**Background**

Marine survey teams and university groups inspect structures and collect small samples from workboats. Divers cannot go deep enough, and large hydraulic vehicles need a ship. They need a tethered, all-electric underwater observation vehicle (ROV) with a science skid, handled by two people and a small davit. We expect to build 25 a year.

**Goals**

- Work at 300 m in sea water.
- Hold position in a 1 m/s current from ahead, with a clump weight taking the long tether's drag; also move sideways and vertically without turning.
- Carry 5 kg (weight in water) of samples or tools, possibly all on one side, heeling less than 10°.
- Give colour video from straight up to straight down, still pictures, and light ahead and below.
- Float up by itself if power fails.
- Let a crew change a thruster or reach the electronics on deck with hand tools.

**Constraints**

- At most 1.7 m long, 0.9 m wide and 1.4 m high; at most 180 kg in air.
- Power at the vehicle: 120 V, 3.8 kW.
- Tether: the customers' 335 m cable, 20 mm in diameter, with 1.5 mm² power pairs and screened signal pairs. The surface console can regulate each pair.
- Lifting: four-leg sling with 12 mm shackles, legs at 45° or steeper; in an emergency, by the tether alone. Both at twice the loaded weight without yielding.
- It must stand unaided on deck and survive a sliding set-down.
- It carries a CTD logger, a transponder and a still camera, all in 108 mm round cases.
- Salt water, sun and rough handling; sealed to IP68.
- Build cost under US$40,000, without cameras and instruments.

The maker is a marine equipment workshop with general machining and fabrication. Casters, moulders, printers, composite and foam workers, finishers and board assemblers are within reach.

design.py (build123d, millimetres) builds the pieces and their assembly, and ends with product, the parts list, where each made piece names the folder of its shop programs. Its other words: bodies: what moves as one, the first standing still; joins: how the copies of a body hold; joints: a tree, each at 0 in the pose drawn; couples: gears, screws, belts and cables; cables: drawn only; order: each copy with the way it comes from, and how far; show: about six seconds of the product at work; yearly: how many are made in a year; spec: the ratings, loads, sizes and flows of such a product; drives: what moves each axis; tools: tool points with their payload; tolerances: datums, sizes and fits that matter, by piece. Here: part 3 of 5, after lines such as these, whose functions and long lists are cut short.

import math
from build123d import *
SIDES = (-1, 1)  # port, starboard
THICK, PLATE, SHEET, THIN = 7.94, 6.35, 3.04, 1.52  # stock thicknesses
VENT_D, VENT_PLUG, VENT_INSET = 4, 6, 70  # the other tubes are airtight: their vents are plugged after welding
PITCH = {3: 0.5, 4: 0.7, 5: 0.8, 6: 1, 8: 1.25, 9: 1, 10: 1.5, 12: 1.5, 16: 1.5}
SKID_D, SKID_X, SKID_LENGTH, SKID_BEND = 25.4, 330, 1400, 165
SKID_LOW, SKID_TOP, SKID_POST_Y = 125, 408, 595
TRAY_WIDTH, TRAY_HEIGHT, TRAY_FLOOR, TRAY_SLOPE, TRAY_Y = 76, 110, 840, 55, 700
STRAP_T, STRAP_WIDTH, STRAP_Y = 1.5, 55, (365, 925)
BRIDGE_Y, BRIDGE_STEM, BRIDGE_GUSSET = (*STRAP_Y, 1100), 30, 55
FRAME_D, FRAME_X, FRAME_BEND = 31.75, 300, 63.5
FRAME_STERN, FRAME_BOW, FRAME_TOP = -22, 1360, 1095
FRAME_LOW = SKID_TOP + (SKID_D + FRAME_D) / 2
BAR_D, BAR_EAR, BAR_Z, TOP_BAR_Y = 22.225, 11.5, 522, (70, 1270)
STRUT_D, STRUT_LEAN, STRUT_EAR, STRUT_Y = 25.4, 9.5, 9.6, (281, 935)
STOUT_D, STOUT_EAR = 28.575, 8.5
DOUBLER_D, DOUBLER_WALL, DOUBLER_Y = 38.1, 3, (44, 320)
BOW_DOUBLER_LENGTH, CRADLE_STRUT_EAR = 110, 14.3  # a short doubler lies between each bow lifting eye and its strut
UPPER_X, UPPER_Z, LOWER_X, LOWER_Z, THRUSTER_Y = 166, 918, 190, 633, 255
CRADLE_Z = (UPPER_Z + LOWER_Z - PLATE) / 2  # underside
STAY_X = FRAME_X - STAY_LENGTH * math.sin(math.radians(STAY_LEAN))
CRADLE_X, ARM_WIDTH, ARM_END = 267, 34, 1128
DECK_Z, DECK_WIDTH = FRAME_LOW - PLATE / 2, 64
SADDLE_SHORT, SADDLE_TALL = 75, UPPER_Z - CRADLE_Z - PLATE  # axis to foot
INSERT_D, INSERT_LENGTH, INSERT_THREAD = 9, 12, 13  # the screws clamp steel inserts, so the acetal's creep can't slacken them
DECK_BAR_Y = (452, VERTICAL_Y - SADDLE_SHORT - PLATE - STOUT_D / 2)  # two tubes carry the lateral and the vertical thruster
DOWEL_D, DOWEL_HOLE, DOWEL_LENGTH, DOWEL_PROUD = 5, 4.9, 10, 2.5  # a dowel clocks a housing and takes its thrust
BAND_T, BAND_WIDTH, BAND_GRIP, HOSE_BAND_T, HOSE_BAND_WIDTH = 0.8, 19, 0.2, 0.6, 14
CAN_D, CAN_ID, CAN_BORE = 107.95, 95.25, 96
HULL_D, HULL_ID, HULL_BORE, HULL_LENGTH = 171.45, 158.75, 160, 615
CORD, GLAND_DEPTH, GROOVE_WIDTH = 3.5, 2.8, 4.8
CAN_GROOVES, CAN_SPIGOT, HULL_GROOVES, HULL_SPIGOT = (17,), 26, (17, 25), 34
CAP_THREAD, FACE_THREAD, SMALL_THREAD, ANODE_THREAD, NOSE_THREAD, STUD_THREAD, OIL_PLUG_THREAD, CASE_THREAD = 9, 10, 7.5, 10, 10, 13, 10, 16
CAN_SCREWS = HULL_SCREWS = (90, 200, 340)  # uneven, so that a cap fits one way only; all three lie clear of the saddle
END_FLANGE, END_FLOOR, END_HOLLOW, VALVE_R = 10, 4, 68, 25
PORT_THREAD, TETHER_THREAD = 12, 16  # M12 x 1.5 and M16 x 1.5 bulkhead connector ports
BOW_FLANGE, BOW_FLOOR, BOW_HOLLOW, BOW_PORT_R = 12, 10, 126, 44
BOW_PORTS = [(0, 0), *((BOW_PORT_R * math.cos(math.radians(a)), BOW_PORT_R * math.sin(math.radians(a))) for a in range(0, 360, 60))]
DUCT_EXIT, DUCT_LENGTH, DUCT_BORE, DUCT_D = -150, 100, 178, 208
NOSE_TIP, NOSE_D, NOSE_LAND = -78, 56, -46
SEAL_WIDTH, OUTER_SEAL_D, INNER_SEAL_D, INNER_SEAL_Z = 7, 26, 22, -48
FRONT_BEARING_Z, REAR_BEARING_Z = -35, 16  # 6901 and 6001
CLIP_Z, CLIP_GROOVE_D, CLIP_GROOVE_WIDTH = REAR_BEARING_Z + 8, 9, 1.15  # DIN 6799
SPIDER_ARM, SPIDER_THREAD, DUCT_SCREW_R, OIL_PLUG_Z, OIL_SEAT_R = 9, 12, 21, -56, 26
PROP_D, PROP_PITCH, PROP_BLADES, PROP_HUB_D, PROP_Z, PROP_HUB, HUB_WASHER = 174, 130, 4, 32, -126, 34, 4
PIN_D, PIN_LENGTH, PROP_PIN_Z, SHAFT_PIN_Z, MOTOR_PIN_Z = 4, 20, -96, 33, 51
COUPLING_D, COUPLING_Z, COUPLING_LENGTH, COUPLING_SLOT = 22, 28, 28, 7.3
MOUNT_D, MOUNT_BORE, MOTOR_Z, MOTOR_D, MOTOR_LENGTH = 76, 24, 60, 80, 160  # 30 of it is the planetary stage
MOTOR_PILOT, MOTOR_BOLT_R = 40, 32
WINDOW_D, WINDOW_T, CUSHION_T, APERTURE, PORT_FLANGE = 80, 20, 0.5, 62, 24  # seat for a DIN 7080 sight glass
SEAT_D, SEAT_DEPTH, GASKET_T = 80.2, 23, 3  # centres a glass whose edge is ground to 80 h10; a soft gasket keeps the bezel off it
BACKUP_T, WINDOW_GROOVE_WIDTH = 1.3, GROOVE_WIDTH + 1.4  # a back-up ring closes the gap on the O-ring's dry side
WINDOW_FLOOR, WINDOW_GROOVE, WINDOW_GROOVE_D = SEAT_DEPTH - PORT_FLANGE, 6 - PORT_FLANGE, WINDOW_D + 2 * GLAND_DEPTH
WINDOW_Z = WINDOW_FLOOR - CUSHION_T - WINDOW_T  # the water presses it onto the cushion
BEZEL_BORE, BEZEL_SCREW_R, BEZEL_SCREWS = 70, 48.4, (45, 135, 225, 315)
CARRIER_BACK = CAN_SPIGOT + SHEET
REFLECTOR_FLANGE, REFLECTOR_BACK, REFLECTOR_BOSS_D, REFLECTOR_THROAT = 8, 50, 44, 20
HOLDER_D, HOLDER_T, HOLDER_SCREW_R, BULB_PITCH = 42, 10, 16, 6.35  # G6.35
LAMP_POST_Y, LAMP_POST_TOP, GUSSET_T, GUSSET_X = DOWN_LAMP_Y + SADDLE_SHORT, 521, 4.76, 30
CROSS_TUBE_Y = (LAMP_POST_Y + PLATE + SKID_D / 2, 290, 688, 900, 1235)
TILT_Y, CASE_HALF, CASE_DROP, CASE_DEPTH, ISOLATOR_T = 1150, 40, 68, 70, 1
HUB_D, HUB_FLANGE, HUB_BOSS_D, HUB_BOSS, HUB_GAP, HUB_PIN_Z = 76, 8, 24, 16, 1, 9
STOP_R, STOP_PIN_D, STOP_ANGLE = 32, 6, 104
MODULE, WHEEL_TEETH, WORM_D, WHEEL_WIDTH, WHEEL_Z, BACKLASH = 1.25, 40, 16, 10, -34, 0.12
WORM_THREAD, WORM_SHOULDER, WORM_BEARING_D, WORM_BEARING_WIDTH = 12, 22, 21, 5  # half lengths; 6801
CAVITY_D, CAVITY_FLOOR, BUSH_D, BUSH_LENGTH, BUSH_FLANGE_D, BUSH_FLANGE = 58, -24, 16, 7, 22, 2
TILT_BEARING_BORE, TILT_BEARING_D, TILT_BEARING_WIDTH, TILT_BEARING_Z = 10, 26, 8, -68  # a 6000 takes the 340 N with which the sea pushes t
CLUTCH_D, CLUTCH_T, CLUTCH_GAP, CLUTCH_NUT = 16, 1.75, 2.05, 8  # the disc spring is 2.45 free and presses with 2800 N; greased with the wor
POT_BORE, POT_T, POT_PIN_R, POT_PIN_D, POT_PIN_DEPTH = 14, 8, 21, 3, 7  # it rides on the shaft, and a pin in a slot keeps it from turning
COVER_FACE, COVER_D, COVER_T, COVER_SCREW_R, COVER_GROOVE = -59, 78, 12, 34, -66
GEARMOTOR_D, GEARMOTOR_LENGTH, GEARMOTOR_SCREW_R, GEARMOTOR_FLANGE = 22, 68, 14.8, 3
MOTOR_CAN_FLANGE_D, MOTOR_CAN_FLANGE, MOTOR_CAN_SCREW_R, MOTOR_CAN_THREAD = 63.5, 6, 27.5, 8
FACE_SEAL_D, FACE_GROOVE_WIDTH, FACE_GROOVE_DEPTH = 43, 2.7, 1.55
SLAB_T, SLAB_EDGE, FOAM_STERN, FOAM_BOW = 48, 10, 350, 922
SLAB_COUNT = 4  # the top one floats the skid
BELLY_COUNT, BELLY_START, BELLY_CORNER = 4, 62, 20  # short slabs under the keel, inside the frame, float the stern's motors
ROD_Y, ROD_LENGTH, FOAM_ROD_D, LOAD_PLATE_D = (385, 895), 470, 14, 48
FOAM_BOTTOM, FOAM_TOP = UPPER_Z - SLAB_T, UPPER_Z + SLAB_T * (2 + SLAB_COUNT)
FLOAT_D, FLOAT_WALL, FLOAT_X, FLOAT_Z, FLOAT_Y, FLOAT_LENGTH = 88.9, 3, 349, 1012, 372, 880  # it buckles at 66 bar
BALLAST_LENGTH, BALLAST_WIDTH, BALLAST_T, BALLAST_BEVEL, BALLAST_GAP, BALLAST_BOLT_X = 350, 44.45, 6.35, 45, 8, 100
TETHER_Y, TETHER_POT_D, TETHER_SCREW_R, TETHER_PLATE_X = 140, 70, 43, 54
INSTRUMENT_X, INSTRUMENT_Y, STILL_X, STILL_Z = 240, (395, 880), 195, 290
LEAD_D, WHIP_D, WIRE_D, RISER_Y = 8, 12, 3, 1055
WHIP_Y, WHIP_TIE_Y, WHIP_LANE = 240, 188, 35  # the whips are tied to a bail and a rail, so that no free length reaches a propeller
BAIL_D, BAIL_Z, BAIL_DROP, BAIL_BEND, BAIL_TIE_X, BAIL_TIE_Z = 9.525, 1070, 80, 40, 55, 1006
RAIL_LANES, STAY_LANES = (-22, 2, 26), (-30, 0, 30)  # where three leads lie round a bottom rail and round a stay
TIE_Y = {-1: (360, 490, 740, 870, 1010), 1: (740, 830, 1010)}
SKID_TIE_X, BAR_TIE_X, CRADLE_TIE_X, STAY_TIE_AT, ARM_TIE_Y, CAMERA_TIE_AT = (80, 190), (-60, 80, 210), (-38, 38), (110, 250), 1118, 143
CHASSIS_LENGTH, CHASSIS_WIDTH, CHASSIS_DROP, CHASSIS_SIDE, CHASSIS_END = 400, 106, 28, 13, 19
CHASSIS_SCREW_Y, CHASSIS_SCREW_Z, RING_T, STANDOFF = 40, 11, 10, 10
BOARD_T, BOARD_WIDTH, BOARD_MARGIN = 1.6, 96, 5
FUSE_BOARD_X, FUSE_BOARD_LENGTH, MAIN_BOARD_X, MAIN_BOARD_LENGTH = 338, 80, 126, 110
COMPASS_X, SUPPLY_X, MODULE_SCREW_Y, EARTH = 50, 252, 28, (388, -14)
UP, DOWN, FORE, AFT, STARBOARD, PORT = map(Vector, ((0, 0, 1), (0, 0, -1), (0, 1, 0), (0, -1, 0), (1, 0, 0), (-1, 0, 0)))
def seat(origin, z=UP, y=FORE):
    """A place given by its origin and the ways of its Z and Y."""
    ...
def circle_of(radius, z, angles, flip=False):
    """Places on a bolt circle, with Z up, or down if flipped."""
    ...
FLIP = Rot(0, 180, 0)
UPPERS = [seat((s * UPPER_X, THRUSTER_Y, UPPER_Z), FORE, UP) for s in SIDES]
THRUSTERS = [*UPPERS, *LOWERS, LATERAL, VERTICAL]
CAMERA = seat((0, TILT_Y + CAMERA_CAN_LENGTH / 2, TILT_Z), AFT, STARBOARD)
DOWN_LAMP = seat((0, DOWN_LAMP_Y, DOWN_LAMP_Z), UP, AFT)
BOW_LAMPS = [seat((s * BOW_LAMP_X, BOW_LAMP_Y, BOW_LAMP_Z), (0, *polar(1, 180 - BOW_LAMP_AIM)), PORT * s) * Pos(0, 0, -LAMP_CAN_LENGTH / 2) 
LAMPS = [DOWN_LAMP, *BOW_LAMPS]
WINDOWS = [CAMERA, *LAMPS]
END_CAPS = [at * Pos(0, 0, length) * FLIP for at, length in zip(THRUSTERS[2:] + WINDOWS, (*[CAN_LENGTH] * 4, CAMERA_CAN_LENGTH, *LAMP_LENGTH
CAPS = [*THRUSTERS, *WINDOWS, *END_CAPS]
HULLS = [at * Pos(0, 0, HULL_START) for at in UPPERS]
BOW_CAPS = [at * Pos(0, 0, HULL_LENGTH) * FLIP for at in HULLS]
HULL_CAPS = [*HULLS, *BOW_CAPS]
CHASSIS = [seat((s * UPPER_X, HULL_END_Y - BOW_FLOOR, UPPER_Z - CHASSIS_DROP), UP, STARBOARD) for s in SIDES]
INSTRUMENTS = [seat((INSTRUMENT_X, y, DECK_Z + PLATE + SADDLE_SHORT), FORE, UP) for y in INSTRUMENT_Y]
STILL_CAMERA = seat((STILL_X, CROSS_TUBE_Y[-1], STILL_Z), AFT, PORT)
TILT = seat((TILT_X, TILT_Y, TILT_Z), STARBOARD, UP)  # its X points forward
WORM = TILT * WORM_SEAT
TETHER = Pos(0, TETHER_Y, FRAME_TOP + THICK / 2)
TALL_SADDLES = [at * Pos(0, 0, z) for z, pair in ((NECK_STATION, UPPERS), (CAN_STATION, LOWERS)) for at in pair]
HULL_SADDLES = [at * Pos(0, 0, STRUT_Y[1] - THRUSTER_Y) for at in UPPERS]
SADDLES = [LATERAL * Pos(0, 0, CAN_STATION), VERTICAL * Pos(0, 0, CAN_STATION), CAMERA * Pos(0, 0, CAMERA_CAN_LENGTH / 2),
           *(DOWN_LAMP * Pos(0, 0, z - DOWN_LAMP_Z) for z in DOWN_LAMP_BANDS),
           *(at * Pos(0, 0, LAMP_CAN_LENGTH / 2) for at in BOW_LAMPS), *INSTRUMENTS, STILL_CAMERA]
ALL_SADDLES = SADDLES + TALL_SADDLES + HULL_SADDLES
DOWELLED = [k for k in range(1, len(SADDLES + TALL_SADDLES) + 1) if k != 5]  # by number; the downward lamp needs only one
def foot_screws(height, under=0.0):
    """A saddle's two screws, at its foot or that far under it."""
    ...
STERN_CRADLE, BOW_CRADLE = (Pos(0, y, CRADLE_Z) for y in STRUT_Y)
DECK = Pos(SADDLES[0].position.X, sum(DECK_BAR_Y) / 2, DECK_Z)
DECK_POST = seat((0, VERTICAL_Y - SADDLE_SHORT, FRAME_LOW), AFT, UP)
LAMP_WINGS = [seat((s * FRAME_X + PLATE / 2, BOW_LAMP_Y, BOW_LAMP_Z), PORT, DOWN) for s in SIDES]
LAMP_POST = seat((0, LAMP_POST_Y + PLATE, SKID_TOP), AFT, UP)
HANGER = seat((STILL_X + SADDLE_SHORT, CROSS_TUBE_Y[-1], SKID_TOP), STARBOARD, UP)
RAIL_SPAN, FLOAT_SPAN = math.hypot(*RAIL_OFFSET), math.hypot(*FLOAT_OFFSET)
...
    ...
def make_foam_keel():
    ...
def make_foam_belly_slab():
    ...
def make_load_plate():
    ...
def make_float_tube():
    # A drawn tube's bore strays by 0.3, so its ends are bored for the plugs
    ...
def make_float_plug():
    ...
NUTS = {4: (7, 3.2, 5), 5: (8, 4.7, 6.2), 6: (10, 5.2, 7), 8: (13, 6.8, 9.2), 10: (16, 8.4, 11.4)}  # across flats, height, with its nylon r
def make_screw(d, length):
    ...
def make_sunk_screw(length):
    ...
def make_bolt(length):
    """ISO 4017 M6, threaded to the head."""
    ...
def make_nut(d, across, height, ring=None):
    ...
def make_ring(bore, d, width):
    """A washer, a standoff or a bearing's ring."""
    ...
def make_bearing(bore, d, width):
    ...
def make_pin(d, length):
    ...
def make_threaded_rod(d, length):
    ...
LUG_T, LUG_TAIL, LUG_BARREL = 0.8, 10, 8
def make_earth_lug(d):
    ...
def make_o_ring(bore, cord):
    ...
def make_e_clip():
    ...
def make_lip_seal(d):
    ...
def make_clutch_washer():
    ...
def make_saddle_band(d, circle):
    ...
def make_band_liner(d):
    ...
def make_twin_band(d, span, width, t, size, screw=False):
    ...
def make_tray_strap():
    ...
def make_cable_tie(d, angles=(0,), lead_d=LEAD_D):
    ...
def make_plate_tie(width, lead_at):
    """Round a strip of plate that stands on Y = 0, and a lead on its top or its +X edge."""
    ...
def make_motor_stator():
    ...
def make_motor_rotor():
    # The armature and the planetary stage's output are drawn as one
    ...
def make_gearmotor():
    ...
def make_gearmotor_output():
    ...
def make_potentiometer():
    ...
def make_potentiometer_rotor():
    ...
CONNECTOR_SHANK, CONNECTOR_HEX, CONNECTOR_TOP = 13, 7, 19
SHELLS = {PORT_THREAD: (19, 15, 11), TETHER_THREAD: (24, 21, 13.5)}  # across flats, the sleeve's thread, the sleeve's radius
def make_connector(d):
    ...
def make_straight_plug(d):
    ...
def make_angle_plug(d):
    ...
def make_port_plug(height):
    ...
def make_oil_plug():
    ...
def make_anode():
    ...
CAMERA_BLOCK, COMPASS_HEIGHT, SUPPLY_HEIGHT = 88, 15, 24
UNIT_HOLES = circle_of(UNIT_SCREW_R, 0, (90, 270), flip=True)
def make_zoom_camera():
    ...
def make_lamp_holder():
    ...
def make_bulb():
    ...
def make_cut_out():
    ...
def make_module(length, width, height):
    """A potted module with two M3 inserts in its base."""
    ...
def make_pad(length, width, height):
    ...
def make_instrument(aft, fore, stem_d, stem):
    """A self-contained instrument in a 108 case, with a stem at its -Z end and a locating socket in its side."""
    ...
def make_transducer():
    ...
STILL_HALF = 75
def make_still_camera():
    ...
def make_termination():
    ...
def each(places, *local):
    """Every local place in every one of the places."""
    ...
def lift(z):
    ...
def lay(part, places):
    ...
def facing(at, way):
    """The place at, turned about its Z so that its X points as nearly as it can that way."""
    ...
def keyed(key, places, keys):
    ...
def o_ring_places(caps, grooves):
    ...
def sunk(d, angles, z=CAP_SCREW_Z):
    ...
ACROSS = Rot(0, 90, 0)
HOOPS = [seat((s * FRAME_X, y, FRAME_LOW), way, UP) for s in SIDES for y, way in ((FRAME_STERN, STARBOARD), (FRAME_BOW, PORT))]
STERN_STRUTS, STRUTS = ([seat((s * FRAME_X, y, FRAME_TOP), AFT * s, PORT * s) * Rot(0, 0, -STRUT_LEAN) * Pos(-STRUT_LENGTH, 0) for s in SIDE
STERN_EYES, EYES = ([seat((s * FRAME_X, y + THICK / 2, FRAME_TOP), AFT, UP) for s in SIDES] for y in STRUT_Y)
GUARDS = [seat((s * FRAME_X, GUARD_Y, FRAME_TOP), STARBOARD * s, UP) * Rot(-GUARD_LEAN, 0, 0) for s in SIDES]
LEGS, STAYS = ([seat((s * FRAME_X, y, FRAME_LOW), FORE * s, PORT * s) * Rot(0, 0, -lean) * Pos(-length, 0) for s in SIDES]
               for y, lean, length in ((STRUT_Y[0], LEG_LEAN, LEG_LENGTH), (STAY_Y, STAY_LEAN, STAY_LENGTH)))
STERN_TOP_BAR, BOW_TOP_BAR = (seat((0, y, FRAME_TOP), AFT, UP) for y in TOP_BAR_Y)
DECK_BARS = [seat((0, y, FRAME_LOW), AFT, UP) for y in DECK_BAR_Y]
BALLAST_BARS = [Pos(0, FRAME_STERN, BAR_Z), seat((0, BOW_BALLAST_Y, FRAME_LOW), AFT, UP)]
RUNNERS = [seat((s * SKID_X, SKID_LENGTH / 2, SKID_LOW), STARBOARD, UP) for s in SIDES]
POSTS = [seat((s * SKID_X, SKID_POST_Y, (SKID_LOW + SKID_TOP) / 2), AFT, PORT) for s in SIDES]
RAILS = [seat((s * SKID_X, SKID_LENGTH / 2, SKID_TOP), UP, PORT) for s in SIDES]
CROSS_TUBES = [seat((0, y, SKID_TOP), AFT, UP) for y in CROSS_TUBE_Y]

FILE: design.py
FRAME_TUBES = {"Frame hoop": each(HOOPS, HOOP_VENT), "Stern strut": each(STERN_STRUTS, strut_vent(FRAME_D)), "Cradle strut": each(STRUTS, strut_vent()),
               "Cradle leg": each(LEGS, strut_vent()), "Cradle stay": each(STAYS, strut_vent()), "Tether bar": [STERN_TOP_BAR * vent_of(2 * FRAME_X, DOUBLER_D)],
               "Deck bar": each(DECK_BARS, vent_of(2 * FRAME_X, STOUT_D)), "Foam guard": each(GUARDS, GUARD_VENT)}
VENTS = {**FRAME_TUBES, "Skid runner": each(RUNNERS, RUNNER_VENT), "Skid post": each(POSTS, vent_of(POST_SPAN)),
         "Skid rail": each(RAILS, vent_of(SKID_LENGTH)), "Cross tube": each(CROSS_TUBES, vent_of(2 * SKID_X))}
BRIDGES = [seat((s * SKID_X, y + SHEET / 2, STRAP_T), AFT, UP) for s in SIDES for y in BRIDGE_Y]
TRAYS = [seat((s * SKID_X, TRAY_Y, STRAP_T), UP, PORT) for s in SIDES]
VENT_PLACES, FRAME_VENTS = each(sum(VENTS.values(), []), lift(-VENT_PLUG)), sum(map(len, FRAME_TUBES.values()))
BALLAST = each(BALLAST_BARS, lift(BAR_D / 2))
BALLAST_GAPS, BALLAST_LAYERS = (BALLAST_GAP, 0), (3, 6)  # stern, bow; each plate taken off makes room for 0.7 kg of payload
BALLAST_STACKS = list(zip(BALLAST, BALLAST_GAPS, BALLAST_LAYERS))
BALLAST_PLATES = [at * lift(k * (BALLAST_T + gap)) for at, gap, count in BALLAST_STACKS for k in range(count)]
BALLAST_TOPS = [at * lift(count * (BALLAST_T + gap) - gap) for at, gap, count in BALLAST_STACKS]
BALLAST_BOLTS = [Pos(s * BALLAST_BOLT_X, 0) for s in SIDES]
SPACED = range(1, BALLAST_LAYERS[0])  # the plates that lie on spacers
FLOATS = [seat((s * FLOAT_X, FLOAT_Y, FLOAT_Z), FORE, UP) for s in SIDES]
FOAM = Pos(0, FOAM_STERN, UPPER_Z)
RODS = [Pos(0, y, 0) for y in ROD_Y]
ROD_HEADS = each(RODS, lift(FOAM_TOP))
LEAK_PROBE = Pos(CHASSIS_LENGTH + RING_T, 0, CHASSIS_DROP - 67)
CHASSIS_SCREWS = [Pos(x, s * CHASSIS_SCREW_Y, CHASSIS_SCREW_Z) * Rot(0, a, 0) for x, a in ((THIN, 90), (CHASSIS_LENGTH - THIN, -90)) for s in SIDES]
TIES = [seat((s * FRAME_X, y, FRAME_LOW), AFT * s, UP) for s in SIDES for y in TIE_Y[s]]
STAY_TIES = [seat((at * Pos(x, 0)).position, Plane(at).x_dir * s, AFT) for s, at in zip(SIDES, STAYS) for x in STAY_TIE_AT]
BAR_TIES = [seat((x, TOP_BAR_Y[1], FRAME_TOP), STARBOARD, AFT) for x in BAR_TIE_X]
CRADLE_TIES, ARM_TIE = [seat((x, STRUT_Y[1], CRADLE_Z), STARBOARD, UP) for x in CRADLE_TIE_X], seat((STAY_X, ARM_TIE_Y, CRADLE_Z), AFT, UP)
CRADLE_LANE, ARM_LANE = (BOW_CRADLE_HALF + LEAD_D / 2 + 0.3, PLATE / 2), (0, PLATE + LEAD_D / 2 + 0.3)
SKID_TIES = [seat((s * x, CROSS_TUBE_Y[k], SKID_TOP), STARBOARD, way) for s, k, way in ((-1, 1, UP), (1, 3, FORE)) for x in SKID_TIE_X]
BAIL_TIES = [*(seat((s * BAIL_TIE_X, BAIL_Y, BAIL_Z), STARBOARD) for s in SIDES), *(Pos(s * BAIL_X, BAIL_Y, BAIL_TIE_Z) for s in SIDES)]
WHIP_TIE = seat((-FRAME_X, WHIP_TIE_Y, FRAME_TOP), AFT, UP) * Rot(0, 0, -WHIP_LANE)
MOTORS, MOTOR_NUTS = each(THRUSTERS, lift(MOTOR_Z)), circle_of(MOTOR_BOLT_R, MOTOR_LENGTH, (0, 180))
EARTH_LUGS = [Pos(*EARTH, THIN), Pos(*EARTH, THIN + LUG_T) * Rot(0, 0, 180)]  # from the tether, to the upper motor
GEARMOTOR = TILT * MOTOR_FACE
BOARDS = [at * Pos(x, 0, STANDOFF) for x in (FUSE_BOARD_X, MAIN_BOARD_X) for at in CHASSIS]  # fuse, fuse, relay, sensor
BOW_SOCKETS = [[at * Pos(x, y, -BOW_FLANGE) * FLIP for x, y in BOW_PORTS] for at in BOW_CAPS]
POWER_SOCKETS, SIGNAL_SOCKETS = ([at * port for at, port in zip(UPPERS, ports)] for ports in (TAIL_PORTS[::-1], TAIL_PORTS))  # inboard, outboard
HULL_SOCKETS = [*BOW_SOCKETS[0][:5], *BOW_SOCKETS[1][:5]]
UNIT_SOCKETS = [*each(END_CAPS, lift(-END_FLANGE) * FLIP), GEARMOTOR * lift(MOTOR_CAN_LENGTH), STILL_CAMERA * lift(STILL_HALF)]
POWER, VIDEO, SERVO = range(3)  # 4, 8 and 6 poles, so that no plug fits a socket of another voltage
HULL_KEYS, UNIT_KEYS = [*[POWER] * 7, VIDEO, SERVO, VIDEO], [*[POWER] * 4, VIDEO, *[POWER] * 3, SERVO, VIDEO]
SOCKETS, KEYS = HULL_SOCKETS + UNIT_SOCKETS, HULL_KEYS + UNIT_KEYS
VALVES = [BOW_SOCKETS[0][5], BOW_SOCKETS[1][5], *each(END_CAPS, VALVE_PORT), TILT * CASE_PORT]
LEAD_WAYS = [PORT, STARBOARD, FORE, FORE, STARBOARD, FORE, PORT, STARBOARD, STARBOARD, UP]
ANGLE_PLUGS = [facing(at, way) for at, way in zip(UNIT_SOCKETS, LEAD_WAYS)]
SADDLE_SCREWS = [at * screw for at in SADDLES for screw in foot_screws(SADDLE_SHORT, HUB_FLANGE if at is SADDLES[2] else PLATE)]
SADDLE_SCREWS += each(TALL_SADDLES + HULL_SADDLES, *foot_screws(SADDLE_TALL, PLATE))
INSERTS = each(SADDLES, *foot_screws(SADDLE_SHORT)) + each(TALL_SADDLES + HULL_SADDLES, *foot_screws(SADDLE_TALL))

if __name__ == "__main__":
    inner_6001, outer_6001 = make_bearing(12, 28, 8)
    inner_6901, outer_6901 = make_bearing(12, 24, 6)
    inner_6801, outer_6801 = make_bearing(12, WORM_BEARING_D, WORM_BEARING_WIDTH)
    inner_6000, outer_6000 = make_bearing(TILT_BEARING_BORE, TILT_BEARING_D, TILT_BEARING_WIDTH)
    worm_bearings = each([WORM], lift(-WORM_SHOULDER - WORM_BEARING_WIDTH), lift(WORM_SHOULDER))
    window = make_camera_window()
    connector, straight_plug, angle_plug = (make(PORT_THREAD) for make in (make_connector, make_straight_plug, make_angle_plug))
    tether_connector, tether_plug = make_connector(TETHER_THREAD), make_straight_plug(TETHER_THREAD)
    liner = make_band_liner(CAN_D)
    assembly = Compound(children=[
        *lay(make_frame_hoop(), HOOPS),  # Frame hoop

        *lay(make_rail_doubler(), [seat((s * FRAME_X, DOUBLER_Y[0], FRAME_TOP), FORE, UP) for s in SIDES]),  # Rail doubler
        *lay(make_bow_doubler(), [seat((s * FRAME_X, STRUT_Y[1] - BOW_DOUBLER_LENGTH / 2, FRAME_TOP), FORE, UP) for s in SIDES]),  # Bow doubler
        *lay(make_foam_guard(), GUARDS),  # Foam guard
        *lay(make_frame_bar(), [*BALLAST_BARS, Pos(0, FRAME_BOW, BAR_Z), BOW_TOP_BAR]),  # Frame bar
        STERN_TOP_BAR * make_tether_bar(),  # Tether bar-1
        *lay(make_deck_bar(), DECK_BARS),  # Deck bar
        *lay(make_stern_strut(), STERN_STRUTS),  # Stern strut
        *lay(make_cradle_strut(), STRUTS),  # Cradle strut
        *lay(make_cradle_leg(), LEGS),  # Cradle leg
        *lay(make_cradle_stay(), STAYS),  # Cradle stay
        STERN_CRADLE * make_stern_cradle(),  # Stern cradle-1
        BOW_CRADLE * make_bow_cradle(),  # Bow cradle-1
        DECK * make_thruster_deck(),  # Thruster deck-1
        DECK_POST * make_deck_post(),  # Deck post-1
        *lay(make_deck_gusset(), [seat((s * GUSSET_X + GUSSET_T / 2, DECK_BAR_Y[1] + STOUT_D / 2, FRAME_LOW), PORT, UP) for s in SIDES]),  # Deck gusset
        *lay(make_bow_wing(), LAMP_WINGS),  # Bow wing
        *lay(make_instrument_lug(), [Pos(INSTRUMENT_X, y, DECK_Z) for y in INSTRUMENT_Y]),  # Instrument lug
        TETHER * lift(-THICK) * make_tether_plate(),  # Tether plate-1
        *lay(make_tether_rib(), [seat((s * TETHER_PLATE_X, TOP_BAR_Y[0], FRAME_TOP), STARBOARD * s, UP * s) for s in SIDES]),  # Tether rib
        BAIL_ARM * seat((-PLATE / 2, 0, 0), STARBOARD, UP) * make_bail_arm(),  # Bail arm-1
        seat((0, BAIL_Y, BAIL_Z), AFT, UP) * make_whip_bail(),  # Whip bail-1
        *lay(make_lifting_eye(), STERN_EYES),  # Stern lifting eye
        *lay(make_lifting_eye(), EYES),  # Lifting eye
        *lay(make_skid_runner(), RUNNERS),  # Skid runner
        *lay(make_runner_cap(), [Pos(s * SKID_X, y, SKID_LOW + RUNNER_LEG) for s in SIDES for y in (0, SKID_LENGTH)]),  # Runner cap
        *lay(make_skid_post(), POSTS),  # Skid post
        *lay(make_skid_rail(), RAILS),  # Skid rail
        *lay(make_cross_tube(), CROSS_TUBES),  # Cross tube
        *lay(make_pin(VENT_D, VENT_PLUG), VENT_PLACES[:FRAME_VENTS]),  # Frame vent plug
        *lay(make_pin(VENT_D, VENT_PLUG), VENT_PLACES[FRAME_VENTS:]),  # Skid vent plug
        LAMP_POST * make_skid_bracket(),  # Skid bracket-1
        *lay(make_gusset(), [seat((s * GUSSET_X - GUSSET_T / 2, LAMP_POST_Y + PLATE, SKID_TOP), STARBOARD, UP) for s in SIDES]),  # Gusset
        HANGER * make_skid_hanger(),  # Skid hanger-1
        *lay(make_tray_floor(), TRAYS),  # Tray floor
        *lay(make_tray_side(), each(TRAYS, *(seat((0, s * TRAY_INSIDE / 2, 0), FORE * s, UP) for s in SIDES))),  # Tray side
        *lay(make_tray_bridge(), BRIDGES),  # Tray bridge
        *lay(make_bridge_gusset(), each(BRIDGES, Pos(SHEET / 2, 0, SHEET) * Rot(0, -90, 0))),  # Bridge gusset
        *lay(make_tray_strap(), [seat((s * SKID_X, y, 0), AFT, UP) for s in SIDES for y in STRAP_Y]),  # Tray strap
        *lay(make_rail_spacer(), each(RAIL_CLAMPS, lift(-SPACER_LENGTH / 2))),  # Rail spacer
        *lay(make_twin_band(SKID_D, RAIL_SPAN, HOSE_BAND_WIDTH, HOSE_BAND_T, 11, screw=True), RAIL_CLAMPS),  # Rail clamp
        *lay(make_ballast_plate(), BALLAST_PLATES),  # Ballast plate
        *lay(make_ballast_spacer(), each([BALLAST_PLATES[k] * lift(-BALLAST_GAP) for k in SPACED], *BALLAST_BOLTS)),  # Ballast spacer
        *lay(make_bolt(90), each([BALLAST[0] * lift(-BAR_D) * FLIP], *BALLAST_BOLTS)),  # Stern ballast bolt
        *lay(make_bolt(80), each([BALLAST[1] * lift(-BAR_D) * FLIP], *BALLAST_BOLTS)),  # Bow ballast bolt
        *lay(make_ring(6.4, 12, 1.6), each(BALLAST_TOPS, *BALLAST_BOLTS)),  # Ballast washer
        *lay(make_nut(6, *NUTS[6]), each(BALLAST_TOPS, *(at * lift(1.6) for at in BALLAST_BOLTS))),  # Ballast nut
        *lay(make_saddle(), SADDLES),  # Saddle
        *lay(make_tall_saddle(), TALL_SADDLES),  # Tall saddle
        *lay(make_hull_saddle(), HULL_SADDLES),  # Hull saddle
        *lay(make_ring(6, INSERT_D, INSERT_LENGTH), each(INSERTS, lift(-INSERT_LENGTH))),  # Saddle insert
        *lay(make_screw(6, 20), SADDLE_SCREWS),  # Saddle screw
        *lay(make_pin(DOWEL_D, DOWEL_LENGTH), [ALL_SADDLES[k - 1] * SADDLE_DOWEL * lift(DOWEL_PROUD - DOWEL_LENGTH) for k in DOWELLED]),  # Saddle dowel
        *lay(make_saddle_band(CAN_D, SHORT_SADDLE[-1]), SADDLES),  # Band clamp
        *lay(make_saddle_band(CAN_D, TALL_SADDLE[-1]), TALL_SADDLES),  # Tall band clamp
        *lay(make_saddle_band(HULL_D, HULL_SADDLE[-1]), HULL_SADDLES),  # Hull band clamp
        *lay(liner, SADDLES),  # Band liner
        *lay(liner, TALL_SADDLES),  # Tall band liner
        *lay(make_band_liner(HULL_D), HULL_SADDLES),  # Hull band liner
        *lay(make_thruster_nose(), THRUSTERS),  # Thruster nose
        *lay(make_lip_seal(INNER_SEAL_D), [*each(THRUSTERS, lift(INNER_SEAL_Z + SEAL_WIDTH) * FLIP), TILT * lift(-SEAL_LEDGE - SEAL_WIDTH)]),  # Shaft seal
        *lay(make_seal_backing(), [*each(THRUSTERS, lift(NOSE_TIP + SEAL_WIDTH)), TILT * lift(-SEAL_LEDGE)]),  # Seal backing ring
        *lay(make_lip_seal(OUTER_SEAL_D), [*each(THRUSTERS, lift(NOSE_TIP + SEAL_WIDTH) * FLIP), TILT * lift(-SEAL_WIDTH)]),  # Outer shaft seal
        *lay(make_oil_plug(), each(THRUSTERS, OIL_PLUG)),  # Oil plug
        *lay(make_propeller_shaft(), THRUSTERS),  # Propeller shaft
        *lay(inner_6001, each(THRUSTERS, lift(REAR_BEARING_Z))),  # Locating bearing inner ring
        *lay(outer_6001, each(THRUSTERS, lift(REAR_BEARING_Z))),  # Locating bearing outer ring
        *lay(inner_6901, each(THRUSTERS, lift(FRONT_BEARING_Z))),  # Floating bearing inner ring
        *lay(outer_6901, each(THRUSTERS, lift(FRONT_BEARING_Z))),  # Floating bearing outer ring
        *lay(make_bearing_spacer(), each(THRUSTERS, lift(SLEEVE_Z))),  # Bearing spacer
        *lay(make_e_clip(), each(THRUSTERS, lift(CLIP_Z))),  # E-clip
        *lay(make_pin(PIN_D, PIN_LENGTH), each(THRUSTERS, SHAFT_PINS[0] * lift(-PIN_LENGTH / 2))),  # Drive pin
        *lay(make_pin(PIN_D, PIN_LENGTH), each(THRUSTERS, SHAFT_PINS[1] * lift(-PIN_LENGTH / 2))),  # Coupling pin
        *lay(make_duct_spider(), each(THRUSTERS, lift(SPIDER_Z))),  # Duct spider
        *lay(make_screw(4, 16), each(THRUSTERS, *circle_of(DUCT_SCREW_R, SPIDER_Z, DUCT_SCREWS, flip=True))),  # Spider screw, thread lock
        *lay(make_duct(), THRUSTERS),  # Duct
        *lay(make_sunk_screw(25), each(THRUSTERS, *sunk(DUCT_D, DUCT_SCREWS, DUCT_SCREW_Z))),  # Duct screw, thread lock
        *lay(make_left_propeller(), THRUSTERS[0::2]),  # Left-hand propeller
        *lay(make_right_propeller(), THRUSTERS[1::2]),  # Right-hand propeller
        *lay(make_ring(8.4, 21, HUB_WASHER), each(THRUSTERS, lift(PROP_Z - HUB_WASHER))),  # Hub washer
        *lay(make_nut(8, *NUTS[8]), each(THRUSTERS, lift(PROP_Z - HUB_WASHER) * FLIP)),  # Hub nut
        *lay(make_coupling(), each(THRUSTERS, lift(COUPLING_Z))),  # Coupling
        *lay(make_motor_mount(), THRUSTERS),  # Motor mount
        *lay(make_motor_stator(), MOTORS),  # Thruster motor stator
        *lay(make_motor_rotor(), MOTORS),  # Thruster motor armature
        *lay(make_threaded_rod(5, 215), each(MOTORS, *circle_of(MOTOR_BOLT_R, MOTOR_LENGTH + 10, (0, 180)))),  # Motor stud, thread lock
        *lay(make_earth_lug(5), each(MOTORS, MOTOR_NUTS[0] * Rot(0, 0, -90))),  # Motor earth lug
        *lay(make_nut(5, *NUTS[5]), each(MOTORS, MOTOR_NUTS[0] * lift(LUG_T), MOTOR_NUTS[1])),  # Motor nut
        *lay(make_can(), [*THRUSTERS[2:], DOWN_LAMP]),  # Can
        CAMERA * make_camera_can(),  # Camera can-1
        *lay(make_short_can(), BOW_LAMPS),  # Short can
        *lay(make_end_cap(), END_CAPS),  # End cap
        *lay(make_port_cap(), WINDOWS),  # Port cap
        *lay(make_o_ring(90, CORD), o_ring_places(CAPS, CAN_GROOVES)),  # Cap O-ring
        *lay(make_sunk_screw(12), each(CAPS, *sunk(CAN_D, CAN_SCREWS)) + each(HULL_CAPS, *sunk(HULL_D, HULL_SCREWS))),  # Cap screw, thread lock
        *lay(make_ring(65, WINDOW_D, CUSHION_T), each(WINDOWS, lift(WINDOW_Z + WINDOW_T))),  # Window cushion
        *lay(make_ring(BEZEL_BORE, WINDOW_D + 5.3, GASKET_T), each(WINDOWS, lift(WINDOW_Z - GASKET_T))),  # Window gasket
        CAMERA * lift(WINDOW_Z) * window,  # Camera window-1
        *lay(window, each(LAMPS, lift(WINDOW_Z))),  # Lamp glass
        *lay(make_o_ring(79, CORD), each(WINDOWS, lift(WINDOW_GROOVE + GROOVE_WIDTH / 2))),  # Window O-ring
        *lay(make_ring(WINDOW_D, WINDOW_GROOVE_D, BACKUP_T), each(WINDOWS, lift(WINDOW_GROOVE + WINDOW_GROOVE_WIDTH - BACKUP_T))),  # Window back-up ring
        *lay(make_bezel(), [at * lift(-PORT_FLANGE - SHEET) for at in WINDOWS]),  # Bezel
        DOWN_LAMP * lift(-PORT_FLANGE - SHEET - THIN) * FLIP * make_shade(),  # Shade-1
        *lay(make_screw(4, 12), [at * lift(-SHEET - THIN * (at is DOWN_LAMP)) * hole for at in WINDOWS for hole in BEZEL_HOLES]),  # Bezel screw
        CAMERA * lift(CAN_SPIGOT) * make_carrier(),  # Carrier-1
        *lay(make_screw(4, 10), [CAMERA * hole * lift(SHEET) for hole in CARRIER_HOLES]),  # Carrier screw
        *lay(make_screw(3, 8), [CAMERA * lift(CAN_SPIGOT) * hole for hole in UNIT_HOLES]),  # Unit screw
        CAMERA * lift(CARRIER_BACK) * make_zoom_camera(),  # Zoom camera-1
        *lay(make_reflector(), LAMPS),  # Reflector
        *lay(make_screw(4, 16), each(LAMPS, REFLECTOR_HOLES[0] * lift(LUG_T), REFLECTOR_HOLES[1])),  # Reflector screw
        *lay(make_cut_out(), each(LAMPS, CUT_OUT)),  # Thermal cut-out
        *lay(make_lamp_holder(), each(LAMPS, lift(REFLECTOR_BACK))),  # Bulb holder
        *lay(make_screw(3, 16), each(LAMPS, *(hole * lift(HOLDER_T) for hole in HOLDER_HOLES))),  # Holder screw
        *lay(make_bulb(), each(LAMPS, lift(REFLECTOR_BACK))),  # Halogen bulb
        *lay(make_hull_tail(), UPPERS),  # Hull tail
        *lay(make_hull_tube(), HULLS),  # Hull tube
        *lay(make_hull_bow_cap(), BOW_CAPS),  # Hull bow cap
        *lay(make_o_ring(154, CORD), o_ring_places(HULL_CAPS, HULL_GROOVES)),  # Hull O-ring
        *lay(tether_connector, POWER_SOCKETS),  # Tether connector
        *lay(tether_connector, SIGNAL_SOCKETS),  # Signal connector
        *lay(tether_plug, POWER_SOCKETS),  # Tether plug
        *lay(tether_plug, SIGNAL_SOCKETS),  # Signal plug
        *lay(connector, keyed(POWER, SOCKETS, KEYS)),  # Bulkhead connector
        *lay(connector, keyed(VIDEO, SOCKETS, KEYS)),  # Camera connector
        *lay(connector, keyed(SERVO, SOCKETS, KEYS)),  # Tilt connector
        *lay(straight_plug, keyed(POWER, HULL_SOCKETS, HULL_KEYS)),  # Straight plug
        *lay(straight_plug, keyed(VIDEO, HULL_SOCKETS, HULL_KEYS)),  # Camera straight plug
        *lay(straight_plug, keyed(SERVO, HULL_SOCKETS, HULL_KEYS)),  # Tilt straight plug
        *lay(angle_plug, keyed(POWER, ANGLE_PLUGS, UNIT_KEYS)),  # Angle plug
        *lay(angle_plug, keyed(VIDEO, ANGLE_PLUGS, UNIT_KEYS)),  # Camera angle plug
        *lay(angle_plug, keyed(SERVO, ANGLE_PLUGS, UNIT_KEYS)),  # Tilt angle plug
        *lay(make_port_plug(15), VALVES),  # Relief valve
        BOW_SOCKETS[0][6] * make_port_plug(12),  # Vacuum plug-1
        BOW_SOCKETS[1][6] * make_port_plug(26),  # Depth sensor-1
        *lay(make_anode(), [*each(UPPERS, TAIL_ANODE), *(DECK * Pos(x, y) * FLIP for x, y in DECK_ANODES), TILT * CASE_ANODE]),  # Anode
        *lay(make_chassis(), CHASSIS),  # Chassis
        *lay(make_support_ring(), [seat((at * Pos(CHASSIS_LENGTH, 0, CHASSIS_DROP)).position, AFT, UP) for at in CHASSIS]),  # Support ring
        *lay(make_screw(4, 10), each(CHASSIS, *CHASSIS_SCREWS)),  # Chassis screw
        *lay(make_ring(3, STANDOFF_D, STANDOFF), each(CHASSIS, *(Pos(*at) for at in STANDOFFS))),  # Standoff
        *lay(make_screw(4, 10), each(CHASSIS, Pos(*EARTH) * FLIP)),  # Earth stud
        *lay(make_earth_lug(4), each(CHASSIS, *EARTH_LUGS) + each(LAMPS, REFLECTOR_HOLES[0])),  # Earth lug
        *lay(make_nut(4, *NUTS[4]), each(CHASSIS, Pos(*EARTH, THIN + 2 * LUG_T))),  # Earth nut
        *lay(make_fuse_board(), BOARDS[:2]),  # Fuse board
        BOARDS[3] * make_sensor_board(),  # Sensor board-1
        BOARDS[2] * make_relay_board(),  # Relay board-1
        *lay(make_screw(3, 8), each(CHASSIS, *(Pos(*at, STANDOFF + BOARD_T) for at in STANDOFFS))),  # Board screw
        CHASSIS[1] * Pos(COMPASS_X, 0, THIN) * make_module(36, 66, COMPASS_HEIGHT),  # Compass-1
        CHASSIS[1] * Pos(SUPPLY_X, 0, THIN) * make_module(72, 66, SUPPLY_HEIGHT),  # Power supply-1
        *lay(make_screw(3, 8), [CHASSIS[1] * Pos(*at) * FLIP for at in MODULE_SCREWS]),  # Module screw
        *lay(make_pad(70, 40, 12), each(CHASSIS, Pos(MAIN_BOARD_X, 0) * FLIP)),  # Desiccant bag
        *lay(make_pad(22, 12, 3), each(CHASSIS, LEAK_PROBE * ACROSS * Rot(0, 0, 90))),  # Leak probe
        TILT * make_tilt_case(),  # Tilt case-1
        TILT * Pos(0, CASE_HALF + ISOLATOR_T) * Rot(90, 0, 0) * make_case_isolator(),  # Case isolator-1
        TILT * make_tilt_cover(),  # Tilt cover-1
        TILT * lift(COVER_GROOVE + COVER_SEAL[2] / 2) * make_o_ring(53, 2.5),  # Cover O-ring-1
        *lay(make_screw(4, 20), [TILT * at * lift(COVER_T) for at in COVER_HOLES]),  # Cover screw, thread lock
        TILT * lift(CAVITY_FLOOR) * FLIP * make_tilt_bush(),  # Tilt bush-1
        TILT * lift(TILT_BEARING_Z) * inner_6000,  # Tilt bearing inner ring-1
        TILT * lift(TILT_BEARING_Z) * outer_6000,  # Tilt bearing outer ring-1
        TILT * make_tilt_shaft(),  # Tilt shaft-1
        TILT * lift(WHEEL_Z) * make_worm_wheel(),  # Worm wheel-1
        TILT * lift(WHEEL_BACK - CLUTCH_GAP) * make_clutch_washer(),  # Clutch washer-1
        TILT * lift(WHEEL_BACK - CLUTCH_GAP) * FLIP * make_nut(CLUTCH_D, 24, CLUTCH_NUT),  # Clutch nut, thread lock-1
        TILT * lift(COVER_FACE) * make_potentiometer(),  # Tilt potentiometer-1
        TILT * lift(COVER_FACE) * make_potentiometer_rotor(),  # Tilt potentiometer rotor-1
        TILT * POT_PIN * lift(-POT_PIN_DEPTH) * make_pin(POT_PIN_D, 12),  # Potentiometer pin-1
        *lay(make_screw(3, 8), [GEARMOTOR * at * lift(GEARMOTOR_FLANGE) for at in GEARMOTOR_HOLES]),  # Tilt screw, thread lock
        WORM * make_worm(),  # Worm-1
        *lay(inner_6801, worm_bearings),  # Worm bearing inner ring
        *lay(outer_6801, worm_bearings),  # Worm bearing outer ring
        GEARMOTOR * make_gearmotor(),  # Tilt gearmotor-1
        GEARMOTOR * make_gearmotor_output(),  # Tilt gearmotor output-1
        GEARMOTOR * lift(1 - FACE_GROOVE_DEPTH) * make_o_ring(41, 2),  # Face O-ring-1
        GEARMOTOR * make_tilt_motor_can(),  # Tilt motor can-1
        *lay(make_screw(4, 12), [GEARMOTOR * at * lift(MOTOR_CAN_FLANGE) for at in MOTOR_CAN_HOLES]),  # Motor can screw, thread lock
        TILT * make_tilt_hub(),  # Tilt hub-1
        TILT * HUB_PIN * lift(-HUB_BOSS_D / 2) * make_pin(PIN_D, HUB_BOSS_D),  # Hub pin-1
        *lay(make_pin(STOP_PIN_D, 20), [*(TILT * at * lift(-STOP_DEPTH) for at in STOP_HOLES), TILT * HUB_STOP * lift(-21)]),  # Stop pin
        *lay(make_screw(6, 20), [TILT * at * lift(ISOLATOR_T + PLATE) for at in CASE_HOLES]),  # Case screw, thread lock

        *lay(make_foam_keel(), [FOAM * lift(-SLAB_T), FOAM * lift(SLAB_T) * FLIP]),  # Foam keel
        FOAM * lift(SLAB_T) * make_foam_base_slab(),  # Foam base slab-1
        *lay(make_foam_slab(), [FOAM * lift(SLAB_T * (2 + k)) for k in range(SLAB_COUNT)]),  # Foam slab
        *lay(make_foam_belly_slab(), [FOAM * Pos(0, BELLY_START, -SLAB_T * (2 + k)) for k in range(BELLY_COUNT)]),  # Foam belly slab
        *lay(make_threaded_rod(10, ROD_LENGTH), each(ROD_HEADS, lift(20))),  # Tie rod
        *lay(make_load_plate(), [*ROD_HEADS, RODS[0] * lift(FOAM_BOTTOM - SHEET)]),  # Load plate
        *lay(make_nut(10, *NUTS[10]), [*each(ROD_HEADS, lift(SHEET)), RODS[0] * lift(FOAM_BOTTOM - SHEET) * FLIP, *each(RODS, lift(CRADLE_Z) * FLIP)]),  # Rod nut
        *lay(make_float_tube(), FLOATS),  # Float tube
        *lay(make_float_plug(), each(FLOATS, lift(0), lift(FLOAT_LENGTH) * FLIP)),  # Float plug
        *lay(make_float_spacer(), each(FLOAT_CLAMPS, lift(-PLATE / 2))),  # Float spacer
        *lay(make_twin_band(FLOAT_D, FLOAT_SPAN, 25, 1, 12), FLOAT_CLAMPS),  # Float strap
        TETHER * make_termination(),  # Tether termination-1
        *lay(make_screw(6, 14), [TETHER * at for at in circle_of(TETHER_SCREW_R, 6, TETHER_SCREWS)]),  # Termination screw, thread lock
        INSTRUMENTS[0] * make_instrument(45, 32, 30, 36),  # CTD logger-1
        INSTRUMENTS[1] * make_instrument(28, 90, 56, 6),  # Transponder-1
        INSTRUMENTS[1] * lift(-34) * FLIP * make_transducer(),  # Transducer-1
        STILL_CAMERA * make_still_camera(),  # Still camera-1
        *lay(make_cable_tie(FRAME_D, RAIL_LANES), TIES),  # Cable tie
        *lay(make_cable_tie(SKID_D), SKID_TIES),  # Skid cable tie
        *lay(make_cable_tie(STRUT_D, STAY_LANES), STAY_TIES),  # Stay cable tie
        *lay(make_cable_tie(BAR_D), BAR_TIES),  # Bar cable tie
        *lay(make_plate_tie(2 * BOW_CRADLE_HALF, CRADLE_LANE), CRADLE_TIES),  # Cradle cable tie
        ARM_TIE * make_plate_tie(ARM_WIDTH, ARM_LANE),  # Arm cable tie-1
        *lay(make_cable_tie(BAIL_D, lead_d=WHIP_D), BAIL_TIES),  # Bail cable tie
        WHIP_TIE * make_cable_tie(DOUBLER_D, lead_d=WHIP_D),  # Whip cable tie-1
        CAMERA * lift(CAMERA_TIE_AT) * make_cable_tie(CAN_D),  # Camera cable tie-1
    ])


# ---------------------------------------------------------------- product

# All that is welded is of the low-carbon grade 316L
STEEL, ALLOY, FOLDING, ACETAL = "stainless steel 316", "aluminium 6061-T6", "aluminium 5052-H32", "acetal (POM)"
BLACK, ANODISED, BRIGHT, YELLOW, OLIVE, POLYMER = "#1d2224 paint", "#202527 anodised", "stainless steel", "#f2d21c paint", "#76684a paint", "#1c2022 plastic"


def made(folder, material, finish, **more):
    return {"folder": folder, "material": material, "finish": finish, **more}


def standard(name):
    """A catalogue part, in A4 stainless."""
    return {"bought": name, "material": STEEL, "finish": BRIGHT}


def unit(name, material, finish, grams, *threads, **more):
    return {"bought": name, "material": material, "finish": finish, "grams": grams, **({"threads": list(threads)} if threads else {}), **more}


def o_ring(size, compound="NBR"):
    return {"bought": f"ORING {size}", "material": f"rubber {compound}", "finish": "black rubber"}


def thread(d, at, z0, z1, male=False, pitch=None):
    return {"male": male, "d": d, "pitch": pitch or PITCH[d], "from": (at * lift(z0)).position, "to": (at * lift(z1)).position}


HERE = Location()


def shank(d):
    return thread(d, HERE, 0, -CONNECTOR_SHANK, True)


def sleeve(d, male=False):
    return thread(SHELLS[d][1], HERE, CONNECTOR_HEX + 2, CONNECTOR_TOP, male, 1)


def wet_connector(rating, d=PORT_THREAD, grams=36):
    return unit(f"keyed wet-mate bulkhead connector M{d}x1.5 with face O-ring, {rating}", STEEL, BRIGHT, grams, shank(d), sleeve(d, True))


def wet_plug(kind, rating, finish, grams, d=PORT_THREAD):
    return unit(f"keyed wet-mate {kind} cable plug with locking sleeve, {rating}", ACETAL, finish, grams, sleeve(d))


def seal_faces(bore, grooves, z=0):
    """The limits of a piston cap's seal diameter and of its grooves' roots."""
    return [{"at": [0, bore / 2 - 0.05, z + 14], "size": [-0.03, 0.03]},
            *({"at": [0, bore / 2 - GLAND_DEPTH, z + at + GROOVE_WIDTH / 2], "size": [-0.04, 0.04], "ra": 0.8} for at in grooves)]


def bores(size, *places, **more):
    return [{"at": [0, 0, z], "size": size, "ra": 0.8, **more} for z in places]


def skins(size, r, *places, **more):
    return [{"at": [0, r, z], "size": size, **more} for z in places]


def shoulders(band, *places):
    """Plane faces, each by a point (radius, z)."""
    return [{"at": [0, -r, z], "place": band} for r, z in places]


UNIT_INSERTS = [thread(3, at, 0, -8) for at in UNIT_HOLES]
MODULE_INSERTS = [thread(3, Pos(0, s * MODULE_SCREW_Y), 0, 8) for s in SIDES]
THRUSTER_MOTOR = ("brushed rare-earth DC gear motor 80 mm, 120 V 400 W, 0.53 N m at 7500 rpm through a 5:1 planetary stage: 1500 rpm, 2.5 N m, "
                  "with thermal switch in the winding and suppression capacitors")
TILT_MOTOR = "DC gear motor 22 mm, 24 V 6 W, 20:1, 120 rpm, 0.4 N m, 0.8 N m at 0.7 A, with suppression capacitors"
POTENTIOMETER = "hollow-shaft potentiometer 10 kohm, 14 bore with a flat"
TRANSPONDER = "acoustic transponder, self-contained, 600 m"
BAND, TALL_BAND, HULL_BAND = (f"T-bolt band clamp 19 wide for {size}, 316, with EPDM lining" for size in (113, 133, 181))
POWER_POLES, VIDEO_POLES, SERVO_POLES = "4 poles, 300 V 10 A", "8 poles, 300 V 5 A", "6 poles, 300 V 5 A"
TETHER_POLES, SIGNAL_POLES = "10 poles, 300 V 10 A a pole, 50 A in all", "7 poles, 300 V 5 A"
RED, BLUE, GREY = "#c8281e plastic", "#24467a plastic", "#565c60 plastic"
FOAM_GRADE = "rigid closed-cell PVC buoyancy foam, 250 kg/m3, crush pressure 50 bar"

PIECES = {
    "Frame hoop": made("frame_hoop", STEEL, BLACK),
    "Rail doubler": made("rail_doubler", STEEL, BLACK),
    "Bow doubler": made("bow_doubler", STEEL, BLACK),
    "Foam guard": made("foam_guard", STEEL, BLACK),
    "Frame bar": made("frame_bar", STEEL, BLACK),
    "Tether bar": made("tether_bar", STEEL, BLACK),
    "Deck bar": made("deck_bar", STEEL, BLACK),
    "Stern strut": made("stern_strut", STEEL, BLACK),
    "Cradle strut": made("cradle_strut", STEEL, BLACK),
    "Cradle leg": made("cradle_leg", STEEL, BLACK),
    "Cradle stay": made("cradle_stay", STEEL, BLACK),
    "Stern cradle": made("stern_cradle", STEEL, BLACK),
    "Bow cradle": made("bow_cradle", STEEL, BLACK),
    "Thruster deck": made("thruster_deck", STEEL, BLACK),
    "Deck post": made("deck_post", STEEL, BLACK),
    "Deck gusset": made("deck_gusset", STEEL, BLACK),
    "Bow wing": made("bow_wing", STEEL, BLACK),
    "Instrument lug": made("instrument_lug", STEEL, BLACK),
    "Tether plate": made("tether_plate", STEEL, BLACK),
    "Tether rib": made("tether_rib", STEEL, BLACK),
    "Bail arm": made("bail_arm", STEEL, BLACK),
    "Whip bail": made("whip_bail", STEEL, BLACK),
    "Stern lifting eye": made("lifting_eye", STEEL, BLACK),
    "Lifting eye": made("lifting_eye", STEEL, BLACK),
    "Skid runner": made("skid_runner", STEEL, BRIGHT),
    "Runner cap": made("runner_cap", STEEL, BRIGHT),
    "Skid post": made("skid_post", STEEL, BRIGHT),
    "Skid rail": made("skid_rail", STEEL, BRIGHT),
    "Cross tube": made("cross_tube", STEEL, BRIGHT),
    "Skid bracket": made("skid_bracket", STEEL, BRIGHT),
    "Gusset": made("gusset", STEEL, BRIGHT),
    "Skid hanger": made("skid_hanger", STEEL, BRIGHT),
    "Tray floor": made("tray_floor", FOLDING, OLIVE),
    "Tray side": made("tray_side", FOLDING, OLIVE),
    "Tray bridge": made("tray_bridge", STEEL, BRIGHT),
    "Bridge gusset": made("bridge_gusset", STEEL, BRIGHT),
    "Rail spacer": made("rail_spacer", ACETAL, POLYMER),
    "Float spacer": made("float_spacer", STEEL, BLACK),
    "Ballast plate": made("ballast_plate", STEEL, BLACK),
    "Ballast spacer": made("ballast_spacer", ACETAL, POLYMER),
    "Saddle": made("saddle", ACETAL, POLYMER),
    "Tall saddle": made("tall_saddle", ACETAL, POLYMER),
    "Hull saddle": made("hull_saddle", ACETAL, POLYMER),
    "Thruster nose": made("thruster_nose", ALLOY, ANODISED, threads=[thread(5, at, 0, -STUD_THREAD) for at in MOTOR_BOLT_HOLES]),
    "Propeller shaft": made("propeller_shaft", STEEL, BRIGHT),
    "Seal backing ring": made("seal_backing_ring", STEEL, BRIGHT),
    "Bearing spacer": made("bearing_spacer", ALLOY, "aluminium"),
    "Duct spider": made("duct_spider", FOLDING, ANODISED),
    "Duct": made("duct", "HDPE", POLYMER),
    "Left-hand propeller": made("left_propeller", "PA12", POLYMER),
    "Right-hand propeller": made("right_propeller", "PA12", POLYMER),
    "Coupling": made("coupling", ACETAL, "white plastic"),
    "Motor mount": made("motor_mount", ALLOY, "aluminium"),
    "Can": made("can", ALLOY, ANODISED),
    "Camera can": made("camera_can", ALLOY, ANODISED),
    "Short can": made("short_can", ALLOY, ANODISED),
    "End cap": made("end_cap", ALLOY, ANODISED),
    "Port cap": made("port_cap", ALLOY, ANODISED),
    "Camera window": made("camera_window", "acrylic", "clear"),
    "Bezel": made("bezel", FOLDING, ANODISED),
    "Shade": made("shade", FOLDING, BLACK, inside="white paint"),
    "Carrier": made("carrier", FOLDING, "aluminium"),
    "Reflector": made("reflector", ALLOY, "aluminium"),
    "Hull tail": made("hull_tail", ALLOY, ANODISED),
    "Hull tube": made("hull_tube", ALLOY, YELLOW),
    "Hull bow cap": made("hull_bow_cap", ALLOY, ANODISED),
    "Chassis": made("chassis", FOLDING, "aluminium"),
    "Support ring": made("support_ring", "ABS", "white plastic"),
    "Fuse board": made("fuse_board", "FR4", "green"),
    "Sensor board": made("sensor_board", "FR4", "green"),
    "Relay board": made("relay_board", "FR4", "green"),
    "Tilt case": made("tilt_case", ALLOY, ANODISED),
    "Case isolator": made("case_isolator", ACETAL, POLYMER),
    "Tilt cover": made("tilt_cover", ALLOY, ANODISED),
    "Tilt motor can": made("tilt_motor_can", ALLOY, ANODISED),
    "Tilt hub": made("tilt_hub", ALLOY, ANODISED),
    "Tilt bush": made("tilt_bush", ACETAL, "white plastic"),
    "Tilt shaft": made("tilt_shaft", STEEL, BRIGHT, threads=[thread(CLUTCH_D, HERE, CLUTCH_END, CLUTCH_RELIEF[1], True, 1.5)]),
    "Worm": made("worm", STEEL, BRIGHT),
    "Worm wheel": made("worm_wheel", "phosphor bronze", "bronze"),
    "Foam keel": made("foam_keel", "foam", YELLOW),
    "Foam base slab": made("foam_base_slab", "foam", YELLOW),
    "Foam slab": made("foam_slab", "foam", YELLOW),
    "Foam belly slab": made("foam_belly_slab", "foam", BLACK),
    "Load plate": made("load_plate", STEEL, BRIGHT),
    "Float tube": made("float_tube", ALLOY, "#e6d42a paint"),
    "Float plug": made("float_plug", ALLOY, "#e6d42a paint"),
    **{name: standard(size) for name, size in {
        "Stern ballast bolt": "ISO4017 M6x90", "Bow ballast bolt": "ISO4017 M6x80", "Ballast washer": "ISO7089 M6", "Ballast nut": "ISO7040 M6",
        "Saddle screw": "ISO4762 M6x20", "Case screw, thread lock": "ISO4762 M6x20", "Termination screw, thread lock": "ISO4762 M6x14",
        "Motor stud, thread lock": "ROD M5x215", "Motor nut": "ISO7040 M5", "Cap screw, thread lock": "ISO10642 M4x12", "Spider screw, thread lock": "ISO4762 M4x16",
        "Duct screw, thread lock": "ISO10642 M4x25",
        "Bezel screw": "ISO4762 M4x12", "Motor can screw, thread lock": "ISO4762 M4x12", "Carrier screw": "ISO4762 M4x10", "Chassis screw": "ISO4762 M4x10",
        "Cover screw, thread lock": "ISO4762 M4x20", "Unit screw": "ISO4762 M3x8", "Board screw": "ISO4762 M3x8", "Module screw": "ISO4762 M3x8",
        "Tilt screw, thread lock": "ISO4762 M3x8", "Standoff": "STANDOFF M3x10", "Hub nut": "ISO7040 M8",
        "Clutch nut, thread lock": "ISO4035 M16x1.5", "Tie rod": "ROD M10x470", "Rod nut": "ISO7040 M10", "E-clip": "DIN6799 9",
        "Skid vent plug": "ISO2338 4x6", "Earth stud": "ISO4762 M4x10", "Earth nut": "ISO10511 M4",
        "Drive pin": "ISO2338 4x20", "Reflector screw": "ISO4762 M4x16", "Holder screw": "ISO4762 M3x16",
        # The bearings and the E-clip lie behind the seals, and are of hardened stainless rather than A4
        "Locating bearing inner ring": "BEARING 6001", "Locating bearing outer ring": "BEARING 6001",
        "Floating bearing inner ring": "BEARING 6901", "Floating bearing outer ring": "BEARING 6901",
        "Tilt bearing inner ring": "BEARING 6000", "Tilt bearing outer ring": "BEARING 6000",
        "Worm bearing inner ring": "BEARING 6801", "Worm bearing outer ring": "BEARING 6801"}.items()},
    "Frame vent plug": {**standard("ISO2338 4x6"), "finish": BLACK},
    "Cap O-ring": o_ring("90x3.5", "FKM"),
    "Hull O-ring": o_ring("154x3.5"),
    "Window O-ring": o_ring("79x3.5", "FKM"),
    "Cover O-ring": o_ring("53x2.5"),
    "Face O-ring": o_ring("41x2"),
    "Shaft seal": unit("pressure lip seal 12x22x7, NBR, 40 bar", "rubber NBR", "black rubber", 3),
    "Outer shaft seal": unit("pressure lip seal 12x26x7, NBR, 40 bar", "rubber NBR", "black rubber", 4),
    "Hub washer": unit("heavy washer DIN 7349 8.4x21x4, A4", STEEL, BRIGHT, 9),
    # The coupling's slot is open at both ends, so this pin holds by its ridges, 4.15 across in the shaft's 4 H7; it is drawn plain
    "Coupling pin": unit("centre-grooved pin ISO 8743 4x20, A4", STEEL, BRIGHT, 2),
    "Hub pin": unit("grooved pin ISO 8740 4x24, A4", STEEL, BRIGHT, 2.4),
    "Stop pin": unit("grooved pin ISO 8745 6x20, A4", STEEL, BRIGHT, 4.5),
    "Potentiometer pin": unit("grooved pin ISO 8745 3x12, A4", STEEL, BRIGHT, 0.7),
    "Saddle insert": unit("self-locking threaded insert M6 x 12, outside M9x1, A4", STEEL, BRIGHT, 3, thread(6, HERE, INSERT_LENGTH, 0), thread(INSERT_D, HERE, INSERT_LENGTH, 0, True)),
    "Saddle dowel": unit("acetal dowel pin 5x10", ACETAL, POLYMER, 0.3),
    "Window back-up ring": unit("back-up ring 80x85.6x1.3, FKM 90 Shore A", "rubber FKM", "black rubber", 1.7),
    "Window cushion": unit("hard fibre washer 80x65x0.5", "phenolic laminate", "#76684a plastic", 1),
    "Window gasket": unit("flat silicone gasket 85x70x3, 40 Shore A", "silicone", "black rubber", 7),
    "Oil plug": unit("sealing screw M6x8 with O-ring, A4", STEEL, BRIGHT, 5, thread(6, HERE, 0, -8, True)),
    "Clutch washer": unit("Belleville spring washer DIN 2093 A 31.5x16.3x1.75, stainless", "stainless spring steel 301", BRIGHT, 7.8),
    "Band clamp": unit(BAND, STEEL, BRIGHT, 79, flexible=True),
    "Band liner": unit(BAND, "rubber EPDM", "black rubber", 7),
    "Tall band clamp": unit(TALL_BAND, STEEL, BRIGHT, 87, flexible=True),
    "Tall band liner": unit(TALL_BAND, "rubber EPDM", "black rubber", 7),
    "Hull band clamp": unit(HULL_BAND, STEEL, BRIGHT, 110, flexible=True),
    "Hull band liner": unit(HULL_BAND, "rubber EPDM", "black rubber", 10),
    "Rail clamp": unit("hose clip 14 wide for 55, 316", STEEL, BRIGHT, 19, flexible=True),
    "Tray strap": unit("polyester webbing strap 55 wide with cam buckle", "fabric", "#c9cdc8 plastic", 45),
    "Float strap": unit("polyester webbing strap 25 wide with cam buckle", "fabric", "#d9c82a plastic", 22),
    "Earth lug": unit("flag ring terminal M4, tinned", "copper", "zinc steel", 1),
    "Motor earth lug": unit("flag ring terminal M5, tinned", "copper", "zinc steel", 1),
    **{name: unit("cable tie 4.8 x 200, UV-stable", "PA6", "black plastic", 1, flexible=True)
       for name in ("Cable tie", "Skid cable tie", "Stay cable tie", "Bar cable tie", "Cradle cable tie", "Arm cable tie", "Bail cable tie", "Whip cable tie")},
    "Camera cable tie": unit("cable tie 4.8 x 430, UV-stable", "PA6", "black plastic", 2.5, flexible=True),
    "Thruster motor stator": unit(THRUSTER_MOTOR, "mild steel S235", "zinc steel", 1900),
    "Thruster motor armature": unit(THRUSTER_MOTOR, "mild steel S235", "copper", 1150),
    "Tilt gearmotor": unit(TILT_MOTOR, "stainless steel 304", "zinc steel", 95),
    "Tilt gearmotor output": unit(TILT_MOTOR, "stainless steel 304", "copper", 45),
    "Tilt potentiometer": unit(POTENTIOMETER, "PBT-GF30", "blue plastic", 10),
    "Tilt potentiometer rotor": unit(POTENTIOMETER, "PBT-GF30", "white plastic", 3),
    "Tether connector": wet_connector(TETHER_POLES, TETHER_THREAD, 65),
    "Signal connector": wet_connector(SIGNAL_POLES, TETHER_THREAD, 65),
    "Tether plug": wet_plug("straight", TETHER_POLES + ", with a moulded branch", RED, 40, TETHER_THREAD),
    "Signal plug": wet_plug("straight", SIGNAL_POLES, POLYMER, 40, TETHER_THREAD),
    "Bulkhead connector": wet_connector(POWER_POLES),
    "Camera connector": wet_connector(VIDEO_POLES),
    "Tilt connector": wet_connector(SERVO_POLES),
